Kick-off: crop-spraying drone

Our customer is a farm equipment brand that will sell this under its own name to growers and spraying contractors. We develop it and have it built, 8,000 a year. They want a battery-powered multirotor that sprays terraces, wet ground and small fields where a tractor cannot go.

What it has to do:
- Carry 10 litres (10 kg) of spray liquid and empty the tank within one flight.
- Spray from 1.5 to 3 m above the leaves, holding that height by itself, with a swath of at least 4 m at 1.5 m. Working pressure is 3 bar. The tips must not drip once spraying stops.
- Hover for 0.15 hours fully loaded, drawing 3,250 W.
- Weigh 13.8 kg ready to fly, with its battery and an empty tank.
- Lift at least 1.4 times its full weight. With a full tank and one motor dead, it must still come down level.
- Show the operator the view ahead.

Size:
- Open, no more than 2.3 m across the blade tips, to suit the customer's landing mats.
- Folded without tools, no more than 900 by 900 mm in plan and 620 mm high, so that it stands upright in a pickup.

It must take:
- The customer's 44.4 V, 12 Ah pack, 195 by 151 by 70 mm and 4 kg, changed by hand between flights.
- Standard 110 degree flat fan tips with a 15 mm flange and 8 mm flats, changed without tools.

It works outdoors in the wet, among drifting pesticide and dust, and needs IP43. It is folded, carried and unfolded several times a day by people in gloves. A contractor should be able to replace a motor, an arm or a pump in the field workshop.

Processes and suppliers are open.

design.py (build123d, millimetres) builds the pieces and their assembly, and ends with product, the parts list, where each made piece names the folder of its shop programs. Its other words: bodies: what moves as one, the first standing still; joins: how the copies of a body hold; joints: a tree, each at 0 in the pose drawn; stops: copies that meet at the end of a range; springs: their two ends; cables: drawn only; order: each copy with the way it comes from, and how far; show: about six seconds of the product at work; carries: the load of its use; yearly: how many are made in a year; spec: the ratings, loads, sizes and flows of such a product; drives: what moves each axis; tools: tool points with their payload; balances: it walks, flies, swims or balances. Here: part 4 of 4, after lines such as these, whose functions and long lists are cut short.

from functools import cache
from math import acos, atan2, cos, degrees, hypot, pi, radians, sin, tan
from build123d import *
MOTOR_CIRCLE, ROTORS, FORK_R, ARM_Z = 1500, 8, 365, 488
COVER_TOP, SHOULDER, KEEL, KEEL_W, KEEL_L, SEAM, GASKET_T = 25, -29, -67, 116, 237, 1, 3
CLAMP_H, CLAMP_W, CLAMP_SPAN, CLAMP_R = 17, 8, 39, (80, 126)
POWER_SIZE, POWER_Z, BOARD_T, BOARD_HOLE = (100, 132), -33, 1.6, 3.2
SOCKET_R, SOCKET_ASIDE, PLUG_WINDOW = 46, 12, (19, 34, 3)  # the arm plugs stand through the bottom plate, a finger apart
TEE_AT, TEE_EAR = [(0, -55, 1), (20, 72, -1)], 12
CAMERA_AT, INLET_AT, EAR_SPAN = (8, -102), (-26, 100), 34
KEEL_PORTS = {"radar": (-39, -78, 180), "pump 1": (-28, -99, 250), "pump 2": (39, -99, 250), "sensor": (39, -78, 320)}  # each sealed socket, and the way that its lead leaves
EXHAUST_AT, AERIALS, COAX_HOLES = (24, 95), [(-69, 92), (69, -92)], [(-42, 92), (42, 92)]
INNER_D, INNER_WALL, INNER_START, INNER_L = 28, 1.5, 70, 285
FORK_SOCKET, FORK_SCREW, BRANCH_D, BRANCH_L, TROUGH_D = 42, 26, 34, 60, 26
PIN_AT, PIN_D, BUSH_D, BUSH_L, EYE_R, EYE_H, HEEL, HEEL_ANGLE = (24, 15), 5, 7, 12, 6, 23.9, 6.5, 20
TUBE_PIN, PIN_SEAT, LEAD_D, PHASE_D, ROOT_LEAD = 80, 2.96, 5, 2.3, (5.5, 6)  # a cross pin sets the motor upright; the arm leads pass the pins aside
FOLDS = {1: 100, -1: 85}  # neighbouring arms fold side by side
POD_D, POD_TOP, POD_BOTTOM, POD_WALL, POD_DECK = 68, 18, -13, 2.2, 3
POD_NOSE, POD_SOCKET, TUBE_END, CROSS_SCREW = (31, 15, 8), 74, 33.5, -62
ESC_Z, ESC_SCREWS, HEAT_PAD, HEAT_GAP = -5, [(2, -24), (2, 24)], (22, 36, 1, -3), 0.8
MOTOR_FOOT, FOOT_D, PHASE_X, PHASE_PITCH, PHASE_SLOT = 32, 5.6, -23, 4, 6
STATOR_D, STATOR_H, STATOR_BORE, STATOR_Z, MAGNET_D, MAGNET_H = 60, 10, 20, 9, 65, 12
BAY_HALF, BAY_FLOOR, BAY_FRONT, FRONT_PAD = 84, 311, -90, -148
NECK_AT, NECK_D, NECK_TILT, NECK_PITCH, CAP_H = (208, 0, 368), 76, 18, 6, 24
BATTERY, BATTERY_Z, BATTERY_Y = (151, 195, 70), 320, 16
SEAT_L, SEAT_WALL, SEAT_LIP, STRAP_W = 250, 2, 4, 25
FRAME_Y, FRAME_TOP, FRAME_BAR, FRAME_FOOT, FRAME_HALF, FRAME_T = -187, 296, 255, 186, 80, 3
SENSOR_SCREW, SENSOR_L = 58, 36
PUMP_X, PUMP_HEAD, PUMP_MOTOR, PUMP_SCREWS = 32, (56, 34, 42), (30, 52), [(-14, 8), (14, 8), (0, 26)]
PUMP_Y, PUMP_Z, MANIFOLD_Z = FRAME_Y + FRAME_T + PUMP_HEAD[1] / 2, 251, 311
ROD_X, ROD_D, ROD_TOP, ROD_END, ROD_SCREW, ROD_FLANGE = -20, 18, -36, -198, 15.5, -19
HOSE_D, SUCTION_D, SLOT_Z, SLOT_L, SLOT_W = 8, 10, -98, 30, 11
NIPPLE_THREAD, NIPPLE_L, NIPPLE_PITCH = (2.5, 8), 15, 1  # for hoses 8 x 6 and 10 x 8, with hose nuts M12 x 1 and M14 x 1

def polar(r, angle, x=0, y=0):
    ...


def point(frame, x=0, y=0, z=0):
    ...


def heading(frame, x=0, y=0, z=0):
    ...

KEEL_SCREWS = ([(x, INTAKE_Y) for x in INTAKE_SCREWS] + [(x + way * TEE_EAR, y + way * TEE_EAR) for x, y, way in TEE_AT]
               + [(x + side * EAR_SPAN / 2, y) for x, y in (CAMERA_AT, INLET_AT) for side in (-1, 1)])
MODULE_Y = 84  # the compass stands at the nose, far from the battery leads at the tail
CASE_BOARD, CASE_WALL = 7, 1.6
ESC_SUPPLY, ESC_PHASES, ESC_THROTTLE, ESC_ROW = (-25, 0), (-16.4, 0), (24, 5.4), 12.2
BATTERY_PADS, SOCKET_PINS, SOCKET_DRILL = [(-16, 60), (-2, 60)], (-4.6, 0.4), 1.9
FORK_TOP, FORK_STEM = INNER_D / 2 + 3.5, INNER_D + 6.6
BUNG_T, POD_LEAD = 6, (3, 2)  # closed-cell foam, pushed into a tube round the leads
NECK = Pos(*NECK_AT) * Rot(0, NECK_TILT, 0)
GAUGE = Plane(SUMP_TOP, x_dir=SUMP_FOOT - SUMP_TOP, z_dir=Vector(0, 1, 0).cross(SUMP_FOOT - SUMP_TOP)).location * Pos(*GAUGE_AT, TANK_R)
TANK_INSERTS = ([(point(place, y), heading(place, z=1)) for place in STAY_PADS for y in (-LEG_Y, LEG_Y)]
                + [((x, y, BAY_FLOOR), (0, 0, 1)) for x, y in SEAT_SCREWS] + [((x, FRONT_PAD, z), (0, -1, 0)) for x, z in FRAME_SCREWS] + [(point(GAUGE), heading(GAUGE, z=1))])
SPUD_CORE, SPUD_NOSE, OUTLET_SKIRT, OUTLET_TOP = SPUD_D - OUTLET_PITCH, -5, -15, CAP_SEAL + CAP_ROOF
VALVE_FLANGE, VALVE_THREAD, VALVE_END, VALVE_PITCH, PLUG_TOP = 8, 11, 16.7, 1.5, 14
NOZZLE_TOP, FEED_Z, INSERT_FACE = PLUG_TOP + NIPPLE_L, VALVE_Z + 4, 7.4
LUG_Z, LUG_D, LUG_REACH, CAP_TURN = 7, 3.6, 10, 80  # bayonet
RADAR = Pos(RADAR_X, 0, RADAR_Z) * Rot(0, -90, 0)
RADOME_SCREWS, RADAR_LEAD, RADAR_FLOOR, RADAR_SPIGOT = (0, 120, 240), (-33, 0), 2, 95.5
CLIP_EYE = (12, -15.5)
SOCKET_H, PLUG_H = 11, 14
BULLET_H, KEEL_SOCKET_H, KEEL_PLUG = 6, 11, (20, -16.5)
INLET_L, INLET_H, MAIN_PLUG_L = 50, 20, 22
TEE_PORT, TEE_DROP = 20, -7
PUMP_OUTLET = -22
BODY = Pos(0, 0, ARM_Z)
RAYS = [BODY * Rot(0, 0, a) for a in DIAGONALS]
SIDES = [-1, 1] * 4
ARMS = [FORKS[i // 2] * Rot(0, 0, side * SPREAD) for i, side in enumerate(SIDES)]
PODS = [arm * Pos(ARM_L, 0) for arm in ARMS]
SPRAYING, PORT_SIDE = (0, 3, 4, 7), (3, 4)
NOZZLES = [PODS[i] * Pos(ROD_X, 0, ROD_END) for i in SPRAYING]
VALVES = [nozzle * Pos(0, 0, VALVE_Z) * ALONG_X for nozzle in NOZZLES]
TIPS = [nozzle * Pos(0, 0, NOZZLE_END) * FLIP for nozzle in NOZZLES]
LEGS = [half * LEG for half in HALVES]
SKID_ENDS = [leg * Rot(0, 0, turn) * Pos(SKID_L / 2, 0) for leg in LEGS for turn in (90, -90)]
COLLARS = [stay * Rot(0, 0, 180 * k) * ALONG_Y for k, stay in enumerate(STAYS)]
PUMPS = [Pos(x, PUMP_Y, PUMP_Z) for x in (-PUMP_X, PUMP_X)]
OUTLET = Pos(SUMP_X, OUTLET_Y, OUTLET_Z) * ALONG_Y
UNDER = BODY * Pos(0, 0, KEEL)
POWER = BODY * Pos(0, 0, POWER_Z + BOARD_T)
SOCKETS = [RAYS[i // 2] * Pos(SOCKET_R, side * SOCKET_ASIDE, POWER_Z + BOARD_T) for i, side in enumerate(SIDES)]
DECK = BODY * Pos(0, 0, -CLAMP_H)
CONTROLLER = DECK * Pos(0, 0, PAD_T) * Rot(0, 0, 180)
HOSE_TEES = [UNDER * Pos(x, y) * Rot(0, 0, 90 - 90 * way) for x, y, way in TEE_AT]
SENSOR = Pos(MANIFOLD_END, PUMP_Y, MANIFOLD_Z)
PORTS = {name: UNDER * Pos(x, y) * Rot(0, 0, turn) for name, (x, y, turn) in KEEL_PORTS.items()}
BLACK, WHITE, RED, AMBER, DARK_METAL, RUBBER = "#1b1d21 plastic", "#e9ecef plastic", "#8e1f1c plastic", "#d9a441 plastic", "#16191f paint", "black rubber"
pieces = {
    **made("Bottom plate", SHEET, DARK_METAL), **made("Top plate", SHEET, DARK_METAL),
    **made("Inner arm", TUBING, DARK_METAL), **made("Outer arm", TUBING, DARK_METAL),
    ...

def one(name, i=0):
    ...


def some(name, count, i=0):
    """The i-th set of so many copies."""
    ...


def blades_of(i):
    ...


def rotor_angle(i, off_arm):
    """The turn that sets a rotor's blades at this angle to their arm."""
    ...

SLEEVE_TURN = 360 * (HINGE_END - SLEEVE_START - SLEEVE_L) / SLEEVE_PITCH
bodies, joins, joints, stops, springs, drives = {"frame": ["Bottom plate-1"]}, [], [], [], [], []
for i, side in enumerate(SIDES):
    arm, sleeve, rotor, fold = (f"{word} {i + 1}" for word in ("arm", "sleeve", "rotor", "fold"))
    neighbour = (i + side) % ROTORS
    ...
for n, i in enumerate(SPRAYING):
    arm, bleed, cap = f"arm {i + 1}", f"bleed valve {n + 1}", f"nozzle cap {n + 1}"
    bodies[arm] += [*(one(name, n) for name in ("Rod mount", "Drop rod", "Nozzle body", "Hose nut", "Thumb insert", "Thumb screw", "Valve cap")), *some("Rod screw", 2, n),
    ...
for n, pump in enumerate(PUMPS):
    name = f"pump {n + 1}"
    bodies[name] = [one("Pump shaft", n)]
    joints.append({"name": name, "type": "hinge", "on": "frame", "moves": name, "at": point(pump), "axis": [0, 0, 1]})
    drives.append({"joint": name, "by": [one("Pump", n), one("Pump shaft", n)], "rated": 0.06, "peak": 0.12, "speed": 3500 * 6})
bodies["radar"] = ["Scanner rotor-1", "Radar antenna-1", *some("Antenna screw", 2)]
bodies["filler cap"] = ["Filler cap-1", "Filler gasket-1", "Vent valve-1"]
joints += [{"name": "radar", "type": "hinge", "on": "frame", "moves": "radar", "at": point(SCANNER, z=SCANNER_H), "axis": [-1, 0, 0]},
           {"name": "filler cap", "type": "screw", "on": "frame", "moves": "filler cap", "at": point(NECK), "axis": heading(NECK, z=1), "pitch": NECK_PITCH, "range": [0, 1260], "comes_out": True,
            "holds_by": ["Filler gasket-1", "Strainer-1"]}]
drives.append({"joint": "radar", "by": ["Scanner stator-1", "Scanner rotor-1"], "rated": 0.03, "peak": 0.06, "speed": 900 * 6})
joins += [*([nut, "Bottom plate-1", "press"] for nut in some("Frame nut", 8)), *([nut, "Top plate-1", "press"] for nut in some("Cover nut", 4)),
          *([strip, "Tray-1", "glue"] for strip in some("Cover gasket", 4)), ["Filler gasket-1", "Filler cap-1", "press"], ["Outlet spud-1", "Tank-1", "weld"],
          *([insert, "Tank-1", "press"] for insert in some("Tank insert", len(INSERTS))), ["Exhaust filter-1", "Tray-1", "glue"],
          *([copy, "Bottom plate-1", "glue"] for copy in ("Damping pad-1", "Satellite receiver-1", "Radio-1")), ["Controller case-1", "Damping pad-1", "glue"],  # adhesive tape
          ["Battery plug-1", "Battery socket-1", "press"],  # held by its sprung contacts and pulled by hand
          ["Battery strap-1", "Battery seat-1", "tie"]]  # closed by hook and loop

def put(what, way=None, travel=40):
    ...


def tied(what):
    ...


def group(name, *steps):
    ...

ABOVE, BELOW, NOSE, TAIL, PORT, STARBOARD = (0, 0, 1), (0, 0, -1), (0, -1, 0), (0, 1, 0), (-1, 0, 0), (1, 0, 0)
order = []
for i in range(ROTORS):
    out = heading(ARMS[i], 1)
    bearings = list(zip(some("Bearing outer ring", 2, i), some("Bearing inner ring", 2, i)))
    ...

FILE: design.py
for n, ray in enumerate(RAYS):
    out, back = heading(VALVES[n], z=1), heading(VALVES[n], z=-1)
    order += [group(f"arm set {n + 1}", put(one("Fork", n)), put(one("Inner arm", n), heading(ray, -1)), put(one("Fork sleeve", n), ABOVE), put(one("Fork screw", n), ABOVE, 50),
                    put(one("Hose clip", n), BELOW), put(one("Fork nut", n), BELOW), put(one("Arm ring", n), heading(ray, -1), 90),
                    *(put(f"@outer arm {i + 1}", heading(ARMS[i], 1), 60) for i in (2 * n, 2 * n + 1)), put(some("Hinge pin", 2, n), ABOVE, 50),
                    put(some("Hinge washer", 2, n), BELOW), put(some("Hinge nut", 2, n), BELOW), put(one("Root bung", n), heading(ray, -1))),
              group(f"tip {n + 1}", put(one("Nozzle cap", n)), put(one("Fan tip", n), ABOVE), put(one("Tip gasket", n), ABOVE)),
              group(f"valve {n + 1}", put(one("Valve cap", n)), put(one("Bleed screw", n), back), put(one("Bleed knob", n), out),
                    *(put(one(name, n), back) for name in ("Valve ring", "Valve spring", "Valve seal"))),
              group(f"nozzle {n + 1}", put(one("Nozzle body", n)), put(one("Thumb insert", n), out), put(f"@valve {n + 1}", out),
                    {**put(f"@tip {n + 1}", BELOW), "turn": {"at": point(TIPS[n]), "axis": list(ABOVE), "angle": CAP_TURN}},
                    put(one("Hose nut", n), ABOVE), put(one("Drop rod", n), ABOVE), put(one("Hose grommet", n), back), put(one("Thumb screw", n), out))]

for n, (leg, rungs) in enumerate(zip(LEGS, (range(2), range(2, 6)))):
    outside, inside = heading(leg, 1), heading(leg, -1)
    halves = [some("Tee half", 2, k) for k in (2 * n, 2 * n + 1)] + [some("Rung half", 2, k) for k in rungs]
    clamps = [*range(4 * n, 4 * n + 4), *(8 + 2 * k + j for k in rungs for j in (0, 1))]
    order.append(group(f"leg {n + 1}", put(one("Skid", n)), put([pair[1] for pair in halves[:2]], inside), put(some("Upright", 2, n), outside),
                       put([pair[1] for pair in halves[2:]], inside), put([pair[0] for pair in halves], outside),
                       put([one("Clamp screw", k) for k in clamps], outside), put([one("Clamp nut", k) for k in clamps], inside),
                       *(put(one(name, k), heading(SKID_ENDS[k], 1), 180) for name in ("Skid cushion", "Skid plug") for k in (2 * n, 2 * n + 1))))

order += [
    group("flight controller", put("Controller case-1"), put("Flight board-1", ABOVE), put("Controller lid-1", ABOVE), put(some("Case screw", 4), ABOVE), put("Damping pad-1", BELOW)),
    group("upper deck", put("Top plate-1"), put(some("Cover nut", 4), BELOW)),
    group("power unit", put("Power board-1"), put(some("Arm socket", ROTORS), ABOVE)),
    # The battery socket's leads rise through the power board and are soldered from above, in the open tray
    group("lower shell", put("Tray-1"), put("Air filter-1", BELOW), put(["Intake cover-1", "Camera-1", "Battery socket-1", *some("Hose tee", 2)], BELOW),
          put(some("Keel screw", len(KEEL_SCREWS)), BELOW), put([*some("Keel socket", 2), *some("Pump socket", 2), "Exhaust filter-1"], ABOVE, 80), put(some("Socket nut", 4), BELOW),
          put(some("Aerial", 2), BELOW), put(some("Aerial nut", 2), ABOVE), put("@power unit", ABOVE, 70), put(some("Board screw", 4), ABOVE, 70), put(some("Cover gasket", 4), ABOVE)),
    group("sensor", put("Liquid sensor-1"), put("Feed seal-3", PORT)),
    group("feed", put("Manifold-1"), put(some("Feed seal", 2), BELOW), put("@sensor", STARBOARD)),

    group("pumps", put("Pump frame-1"), put(["Pump-1", "Pump shaft-1"], TAIL, 60), put(["Pump-2", "Pump shaft-2"], TAIL, 60), put(some("Pump screw", 6), NOSE),
          put("@feed", ABOVE), put(one("Sensor screw"), BELOW, 20)),
    group("cap", put("Filler cap-1"), put("Filler gasket-1", heading(NECK, z=-1)), put("Vent valve-1", heading(NECK, z=1))),
    group("tank", put("Tank-1"), *(put(one("Tank insert", k), way) for k, (_, way) in enumerate(TANK_INSERTS)), put("Battery seat-1", ABOVE, 60), put(some("Seat screw", 4), ABOVE, 90),
          put("Outlet spud-1", NOSE), put("Outlet filter-1", NOSE), put("Outlet gasket-1", NOSE), put("Outlet cap-1", NOSE), put("Suction nut-1", NOSE),
          put("@pumps", NOSE), put(some("Post screw", 4), NOSE, 60), put("Level sensor-1", heading(GAUGE, z=1)),
          *(put(some(name, 2, n), heading(leg, 1)) for n, leg in enumerate(LEGS) for name in ("Tank stay", "Stay screw")), put("@leg 1", heading(LEGS[0], z=-1), 200)),
    group("radar unit", put("Radar base-1"), put("Grommet-1", STARBOARD), tied("Cable tie-1"), put(["Scanner stator-1", "Scanner rotor-1"], PORT), put(some("Stator screw", 3), STARBOARD),
          put("Radar antenna-1", PORT), put(some("Antenna screw", 2), PORT, 110), put("Radome seal-1", PORT, 110), put("Radome-1", PORT, 120),
          *(put(one("Radome screw", k), heading(RADAR, *polar(1, a))) for k, a in enumerate(RADOME_SCREWS)), put("Radar bracket-1", STARBOARD), put(some("Radar screw", 3), STARBOARD, 60)),
    put("Bottom plate-1"), put(some("Frame nut", 8), BELOW), put(some("Root clamp", 4), ABOVE), put(some("Clamp dowel", 8), ABOVE), *(put(f"@arm set {n + 1}", ABOVE) for n in range(4)),
    put(some("Root clamp", 4, 1), ABOVE), put(some("Root pin", 4), ABOVE), put("@flight controller", ABOVE), put(["Satellite receiver-1", "Radio-1"], ABOVE),
    put("@upper deck", ABOVE), put(some("Frame screw", 8), ABOVE, 50), put("@lower shell", BELOW), put(some("Leg mount", 2), BELOW, 60), put(some("Mount screw", 8), ABOVE, 50),
    put(some("Arm plug", ROTORS), ABOVE, 80), put("Top cover-1", ABOVE), put(some("Cover screw", 4), ABOVE),
    put("@tank", heading(LEGS[0], z=-1), 50), put("@leg 2", heading(LEGS[1], z=-1), 200),
    *(put(some(name, 2, n), heading(LEGS[n], way), travel) for n in (0, 1) for name, way, travel in (("Leg screw", 1, 40), ("Leg nut", -1, 12), ("Collar nut", 1, 20))),
    *(put(one("Collar screw", k), heading(at, z=1)) for k, at in enumerate(COLLARS)),
    put("@radar unit", heading(LEGS[1], 1)), put(some("Bracket screw", 4), heading(LEGS[1], -1), 25), put([*some("Keel plug", 2), *some("Pump plug", 2)], BELOW, 10),
    put(some("Rod mount", 4), BELOW), put([*some("Rod screw", 8), *some("Blanking screw", 8)], BELOW, 50), *(put(f"@nozzle {n + 1}", BELOW) for n in range(4)),
    put("Strainer gasket-1", heading(NECK, z=1)), put("Strainer-1", heading(NECK, z=1), 50), {**put("@cap", heading(NECK, z=1)), "lead": NECK_PITCH, "at": point(NECK)},
    put(some("Hub plate", 16)[0::2], ABOVE), put(some("Pivot bush", 16), ABOVE), put(some("Wave washer", 16), ABOVE), put(some("Thrust washer", 32)[0::2], ABOVE),
    put([blade for i in range(ROTORS) for blade in blades_of(i)], ABOVE), put(some("Thrust washer", 32)[1::2], ABOVE), put(some("Hub plate", 16)[1::2], ABOVE),
    put(some("Pivot screw", 16), ABOVE),
    {"put": ["Battery-1"], "path": [[0, 0, SEAT_LIP + 0.5], [0, 300, 0]]}, tied("Battery strap-1"), put("Battery plug-1", TAIL)]


# Cables and hoses

def cable(d, finish, *through):
    return {"d": d, "finish": finish, "through": list(through)}


def via(frame, at, way, body="frame"):
    return [body, point(frame, *at), heading(frame, *way)]


WORLD, YELLOW_HOSE, BLACK_HOSE = Location(), "#c99a2e plastic hose", "#16181b plastic hose"
VOLTS, HOVER_AMPS, PEAK_AMPS = 44.4, 9, 18  # for each rotor
POWER_PLUGS = {"radar": (-33, -66), "pump 1": (-17, -66), "camera": (0, -66), "pump 2": (17, -66), "sensor": (33, -66), "controller": (-45, 0)}  # the mouths of the board's sockets


def slack(frame, start, aside, high, count, body="frame"):
    """Waves in a tube; together they give the 27 mm that the fold draws."""
    return [via(frame, (start + 40 * k, aside, high * (-1) ** k), STARBOARD, body) for k in range(1, count + 1)]


def from_board(plug, hole, z):
    """Forward from a plug on the power board and down to the keel."""
    (x, y), (hx, hy) = POWER_PLUGS[plug], hole
    return [via(POWER, (x, y + 3, 2.5), NOSE), via(POWER, (x, y - 1, 2.5), NOSE), via(UNDER, (hx, hy, z + 3), BELOW), via(UNDER, (hx, hy, z), BELOW)]


def from_keel(port):
    reach, z = KEEL_PLUG
    return via(PORTS[port], (reach, 0, z), STARBOARD)


def winding_lead(pod, k, body):
    """From its plug round a loop in the pod, and up through the deck."""
    (x, _), z, y = ESC_PHASES, ESC_Z + BOARD_T + BULLET_H + 1.6, k * PHASE_PITCH
    if k:
        loop = [((0, k * 16.5, 2.5), STARBOARD), ((7, k * 10, 5), (0, -k, 0.35)), ((0, y, 7.5), PORT)]
    else:
        loop = [((15, 2, 2), STARBOARD), ((22.5, -5, 3), NOSE), ((15, -12, 7), (-1, 0, 0.3)), ((5, -6, 10.5), (-1, 0.9, 0)), ((-12, 0, 7.6), PORT)]
    return cable(PHASE_D, RUBBER, *(via(pod, at, way, body) for at, way in [((x + 5, k * ESC_ROW, z), STARBOARD), *loop, ((PHASE_X + 7, y, 7.5), PORT),
                                                                          ((PHASE_X, y, 14.5), ABOVE), ((PHASE_X, y, POD_TOP + STATOR_Z - 2.5), ABOVE)]))


# Supply rails
#   44.4 V (50.4 V full), 73 A in hover, 145 A peak: battery, two 8 AWG leads, anti-spark plug, two 8 AWG leads, power board. Pulling the plug cuts every drive.
#   12 V, 2 A: step-down converter on the power board, behind a 2 A fuse; feeds the pumps' gate driver and, each behind a fuse of its own, radar, camera and liquid sensor.
#   12 V, 0.1 A and 3.3 V: made on each speed controller for its gate drivers, lamp and processor.
#   5 V, 1 A: a second converter, straight from the battery behind its own 1 A fuse; feeds only flight board (3.3 V on board), satellite receiver and radio.
# Loads
#   Rotor motors: each by the 25 A speed controller in its pod, behind a 30 A fuse; arm lead with a 16 AWG pair, throttle and its ground; three 18 AWG winding leads with plugs.
#     The controller limits the current by its shunt, and answers on the throttle wire with speed, current and temperature.
#   Pumps: each by a transistor on the power board, both behind one slow 2 A fuse; two-core lead to a sealed three-pole socket in the keel.
#   Radar and liquid sensor: four-core leads to sealed four-pole sockets in the keel; the radar's antenna is fed through the scanner's slip ring, the level sensor through the liquid sensor.
#   Camera: four-core lead to the power board.
#   Flight board: one lead to the power board with 5 V, eight throttles, pump commands and sensor lines; one each to receiver and radio. Radio: a coaxial lead to each aerial.
#   There is no stop button on board: the remote control stops the motors.
cables = []

for i, side in enumerate(SIDES):
    ray, arm, aside, high = RAYS[i // 2], f"arm {i + 1}", side * ROOT_LEAD[0], ROOT_LEAD[1]
    cables += [cable(LEAD_D, RUBBER, via(SOCKETS[i], (0, 0, SOCKET_H + PLUG_H), ABOVE), via(ray, (SOCKET_R + 14, side * 7, high + 2), (1, -0.3 * side, 0)),
                     via(ray, (INNER_START, aside, high), STARBOARD), via(ray, (CLAMP_R[0] + 4, aside, high), STARBOARD),
                     *slack(ray, CLAMP_R[0] + 10, side * 4, 7.5, 5), via(ray, (FORK_R - FORK_SCREW, side * 6.5, 0), STARBOARD), via(ARMS[i], (PIN_AT[0] - 8, 0, 0), STARBOARD),
                     via(ARMS[i], (TUBE_PIN, 5.5, 0), STARBOARD, arm), *slack(ARMS[i], TUBE_PIN, 0, 7.5, 6, arm), via(PODS[i], (CROSS_SCREW, 6, 0), STARBOARD, arm),
                     *(via(PODS[i], (x - TUBE_END, *POD_LEAD), STARBOARD, arm) for x in (-BUNG_T, 0)), via(PODS[i], (ESC_SUPPLY[0], 2, 0.4), (1, -0.2, -0.35), arm)),
               *(cable(2.4, colour, via(PODS[i], (ESC_SUPPLY[0] - 5, 2.5, 1.6), (1, (y - 2.5) / 8, -0.3), arm), via(PODS[i], (ESC_SUPPLY[0], y, ESC_Z + BOARD_T), (0.2, (y - 2.5) / 12, -1), arm))
                 for y, colour in ((-3, "red rubber"), (3, RUBBER))),
               cable(1.6, RUBBER, via(PODS[i], (ESC_SUPPLY[0], 2, 0.4), (1, 0.3, 0), arm), via(PODS[i], (-12, 5.5, 0), STARBOARD, arm), via(PODS[i], (16, 6, 4), STARBOARD, arm),
                     via(PODS[i], (*ESC_THROTTLE, ESC_Z + BOARD_T + 4.3), (0.7, 0, -1), arm)),
               *(winding_lead(PODS[i], k, arm) for k in (-1, 0, 1))]

for (x, y), aside, colour in zip(BATTERY_PADS, (-4, 4), ("red rubber", RUBBER)):
    hx, hy = INLET_AT[0] + aside, INLET_AT[1]
    plug = (hx + aside / 2, hy + INLET_L + MAIN_PLUG_L, ARM_Z + KEEL - INLET_H / 2)
    cables += [cable(6, colour, via(POWER, (x, y, -BOARD_T), BELOW), via(BODY, ((x + hx) / 2, (y + hy) / 2, (POWER_Z + KEEL) / 2), (hx - x, hy - y, 0)), via(UNDER, (hx, hy, 0), BELOW)),
               cable(6, RUBBER, via(WORLD, (plug[0] - 24, BATTERY_Y + BATTERY[1] / 2, 368), TAIL), via(WORLD, (plug[0] - 24, 215, 368), TAIL),
                     via(WORLD, (plug[0] - 12, 238, 388), (24, 0, 40)), via(WORLD, (plug[0], 215, plug[2]), NOSE), via(WORLD, plug, NOSE))]

PLUG_Z, PUMP_TOP, COAX_Z = CASE_BOARD + BOARD_T + 1.6, PUMP_HEAD[2], SHOULDER + 6
cables += [
    cable(3, RUBBER, via(CONTROLLER, (0, 22, PLUG_Z), TAIL), via(CONTROLLER, (0, MODULE_Y - 8, PLUG_Z), TAIL)),
    cable(3, RUBBER, via(CONTROLLER, (0, -22, PLUG_Z), NOSE), via(CONTROLLER, (0, 20 - MODULE_Y, PLUG_Z), NOSE)),
    cable(3, RUBBER, via(CONTROLLER, (22, 0, PLUG_Z), STARBOARD), via(CONTROLLER, (42, 0, PLUG_Z), STARBOARD), via(DECK, (-55, 0, -1), BELOW),
          via(POWER, (*POWER_PLUGS["controller"], 2.5), STARBOARD)),
    cable(1.4, RUBBER, via(DECK, (-28, COAX_HOLES[0][1], 8), PORT), via(DECK, (*COAX_HOLES[0], -1), (-0.4, 0, -1)), via(BODY, (AERIALS[0][0] + 3, AERIALS[0][1], COAX_Z), PORT)),
    cable(1.4, RUBBER, via(DECK, (28, COAX_HOLES[1][1], 8), STARBOARD), via(DECK, (*COAX_HOLES[1], -1), (0.4, 0, -1)), via(BODY, (54, 76, COAX_Z), NOSE), via(BODY, (54, -78, COAX_Z), NOSE),
          via(BODY, (AERIALS[1][0] - 3, AERIALS[1][1], COAX_Z), STARBOARD)),
    cable(3, RUBBER, *from_board("camera", CAMERA_AT, 0)),
    *(cable(3, RUBBER, *from_board(name, port[:2], KEEL_SOCKET_H)) for name, port in KEEL_PORTS.items()),
    cable(4, RUBBER, from_keel("radar"), via(WORLD, (-122, -122, 365), (-0.5, -0.2, -1)), via(WORLD, (-136, -120, 290), (0, 0.1, -1)),
          via(WORLD, (-142, -85, 208), (-0.2, 1, -0.4)), via(WORLD, (-160, -20, 170), (-0.3, 0.7, -0.7)), via(RADAR, (*RADAR_LEAD, -12), ABOVE), via(RADAR, (*RADAR_LEAD, 4), ABOVE),
          via(RADAR, (-17, 0, 17), (1, 0, -0.15))),
    cable(4, RUBBER, from_keel("pump 1"), via(WORLD, (-47, -150, 362), (-0.15, -0.35, -1)), via(PUMPS[0], (-20, 11, PUMP_TOP), BELOW)),
    cable(4, RUBBER, from_keel("pump 2"), via(WORLD, (18, -150, 360), (-0.15, -0.35, -1)), via(PUMPS[1], (-20, 11, PUMP_TOP), BELOW)),
    cable(4, RUBBER, from_keel("sensor"), via(WORLD, (68, -128, 390), (0.1, -1, -0.7)), via(SENSOR, (18, 0, 11), BELOW)),
    cable(2.5, RUBBER, via(GAUGE, (0, 11, 2.5), TAIL), via(WORLD, (-14, -112, 174), (0.8, -0.6, -0.1)), via(WORLD, (50, -136, 186), (1, -0.1, 0.2)), via(WORLD, (90, -154, 240), (0.1, -0.1, 1)),
          via(SENSOR, (SENSOR_L - 5, 8, FRAME_TOP - MANIFOLD_Z), ABOVE)),
    # Suction hose, then the pressure hoses to the front and the rear tee. Hoses go 7 mm over their nipples but are drawn to the tips
    cable(SUCTION_D, BLACK_HOSE, via(OUTLET, (0, 0, OUTLET_TOP + NIPPLE_L), ABOVE), via(WORLD, (72, -152, 176), (1, -0.4, 0.45)), via(WORLD, (128, -167, 272), ABOVE),
          via(SENSOR, (SENSOR_L + 1, 0, 0), PORT), via(SENSOR, (SENSOR_L - 10, 0, 0), PORT)),
    cable(HOSE_D, BLACK_HOSE, via(PUMPS[0], (PUMP_OUTLET, 0, 0), BELOW), via(PUMPS[0], (PUMP_OUTLET, 0, -11), BELOW), via(WORLD, (-80, -153, 211), (-1, 0.55, 0)),
          via(WORLD, (-130, -95, 228), (-0.4, 1, 0.5)), via(WORLD, (-140, -8, 296), (0, 0.7, 1)), via(WORLD, (-124, 16, 366), (0.5, 0.1, 1)), via(WORLD, (-60, 14, 405), (1, -0.1, 0)),
          via(HOSE_TEES[0], (0, TEE_PORT + 1, TEE_DROP), (0, -1, 0.1)), via(HOSE_TEES[0], (0, 8, TEE_DROP), NOSE)),
    cable(HOSE_D, YELLOW_HOSE, via(PUMPS[1], (PUMP_OUTLET, 0, 0), BELOW), via(PUMPS[1], (PUMP_OUTLET, 0, -11), BELOW), via(WORLD, (-18, -143, 208), (-1, 0.5, -0.1)),
          via(WORLD, (-70, -138, 216), (-1, -0.1, 0.4)), via(WORLD, (-98, -152, 285), ABOVE), via(WORLD, (-92, -134, 362), (0.2, 0.6, 1)), via(WORLD, (-52, -76, 398), (0.8, 1, 0)),
          via(WORLD, (16, 10, 400), (0.3, 1, 0.1)), via(HOSE_TEES[1], (0, TEE_PORT + 1, TEE_DROP), (0, -1, 0.1)), via(HOSE_TEES[1], (0, 8, TEE_DROP), NOSE))]

for n, i in enumerate(SPRAYING):
    ray, arm, rear = RAYS[i // 2], f"arm {i + 1}", i < ROTORS / 2
    x, y, _ = TEE_AT[rear]
    way, sag = (-1, 72) if i in PORT_SIDE else (1, 46)
    cables.append(cable(HOSE_D, YELLOW_HOSE if rear else BLACK_HOSE, via(UNDER, (x + way * 8, y, TEE_DROP), (way, 0, 0)), via(UNDER, (x + way * (TEE_PORT + 1), y, TEE_DROP), (way, 0, 0)),
                        via(ray, (135, 0, -64), (1, 0, 0.3)), via(ray, (FORK_R - FORK_SCREW + CLIP_EYE[0], 0, CLIP_EYE[1] - FORK_TOP), STARBOARD),
                        via(ARMS[i], (250, 0, -sag), (1, 0, -0.1), arm), via(PODS[i], (ROD_X - 10, 0, SLOT_Z + 3), (1, 0, -0.85), arm),
                        via(PODS[i], (ROD_X, 0, SLOT_Z - 19), BELOW, arm), via(NOZZLES[n], (0, 0, NOZZLE_TOP), BELOW, arm)))

THRUST, SPRAY_BAR = 50, 3  # the most of one rotor, in newtons; the pumps' working pressure
flows = [{"of": "water", "bar": 0, "in": point(NECK, z=-10), "out": point(OUTLET, z=12), "bore": 4},
         *({"of": "water", "bar": 0, "in": point(SENSOR, SENSOR_L - 3), "out": [x, PUMP_Y, PUMP_Z + PUMP_TOP - 6], "bore": 5} for x in (-PUMP_X, PUMP_X)),
         # Each nozzle up to its anti-drip valve, and on from the valve's seat
         *({"of": "water", "bar": SPRAY_BAR, "in": point(nozzle, z=NOZZLE_TOP - 4), "out": point(nozzle, VALVE_END - 2, 0, FEED_Z), "bore": 2} for nozzle in NOZZLES),
         *({"of": "water", "bar": SPRAY_BAR, "in": point(valve, z=VALVE_END - 2), "out": point(tip, z=6), "bore": 2} for valve, tip in zip(VALVES, TIPS))]

AT_WORK = {**{f"rotor {i + 1}": 2160 + rotor_angle(i, 72) for i in range(ROTORS)}, "pump 1": 1800, "pump 2": 1800, "radar": 720}

product = {
    "name": "Agricultural crop spraying drone, eight rotors",
    "yearly": 8000,
    "pieces": pieces,
    "bodies": bodies,
    "joins": joins,
    "joints": joints,
    "stops": stops,
    "springs": springs,
    "drives": drives,
    "tools": [{"on": "Tank-1", "at": [0, 0, BAY_FLOOR], "payload_kg": 10}],
    "balances": True,
    "cables": cables,
    "order": order,
    "carries": [{"on": ["Tank-1"], "newtons": 98}],
    "show": [{"move": AT_WORK, "seconds": 4, "steady": True},
             {"move": {name: value for i in range(ROTORS) for name, value in ((f"blade {i + 1}a", 85), (f"blade {i + 1}b", -85), (f"sleeve {i + 1}", SLEEVE_TURN))}, "seconds": 1},
             *({"move": {f"fold {i + 1}": FOLDS[side] for i in range(ROTORS) if SIDES[i] == side}, "seconds": 1} for side in (1, -1))],
    "spec": {"grams": 13800, "size": [None, None, 550], "volts": VOLTS, "watts": 3250, "run_hours": 0.15, "ip": 43, "use": "outdoor, wet", "rpm": 3800, "flows": flows,
             "loads": [{"on": "Motor base-1", "newtons": THRUST, "way": list(ABOVE)}, {"in": "Nozzle body-1", "bar": SPRAY_BAR}]},
}
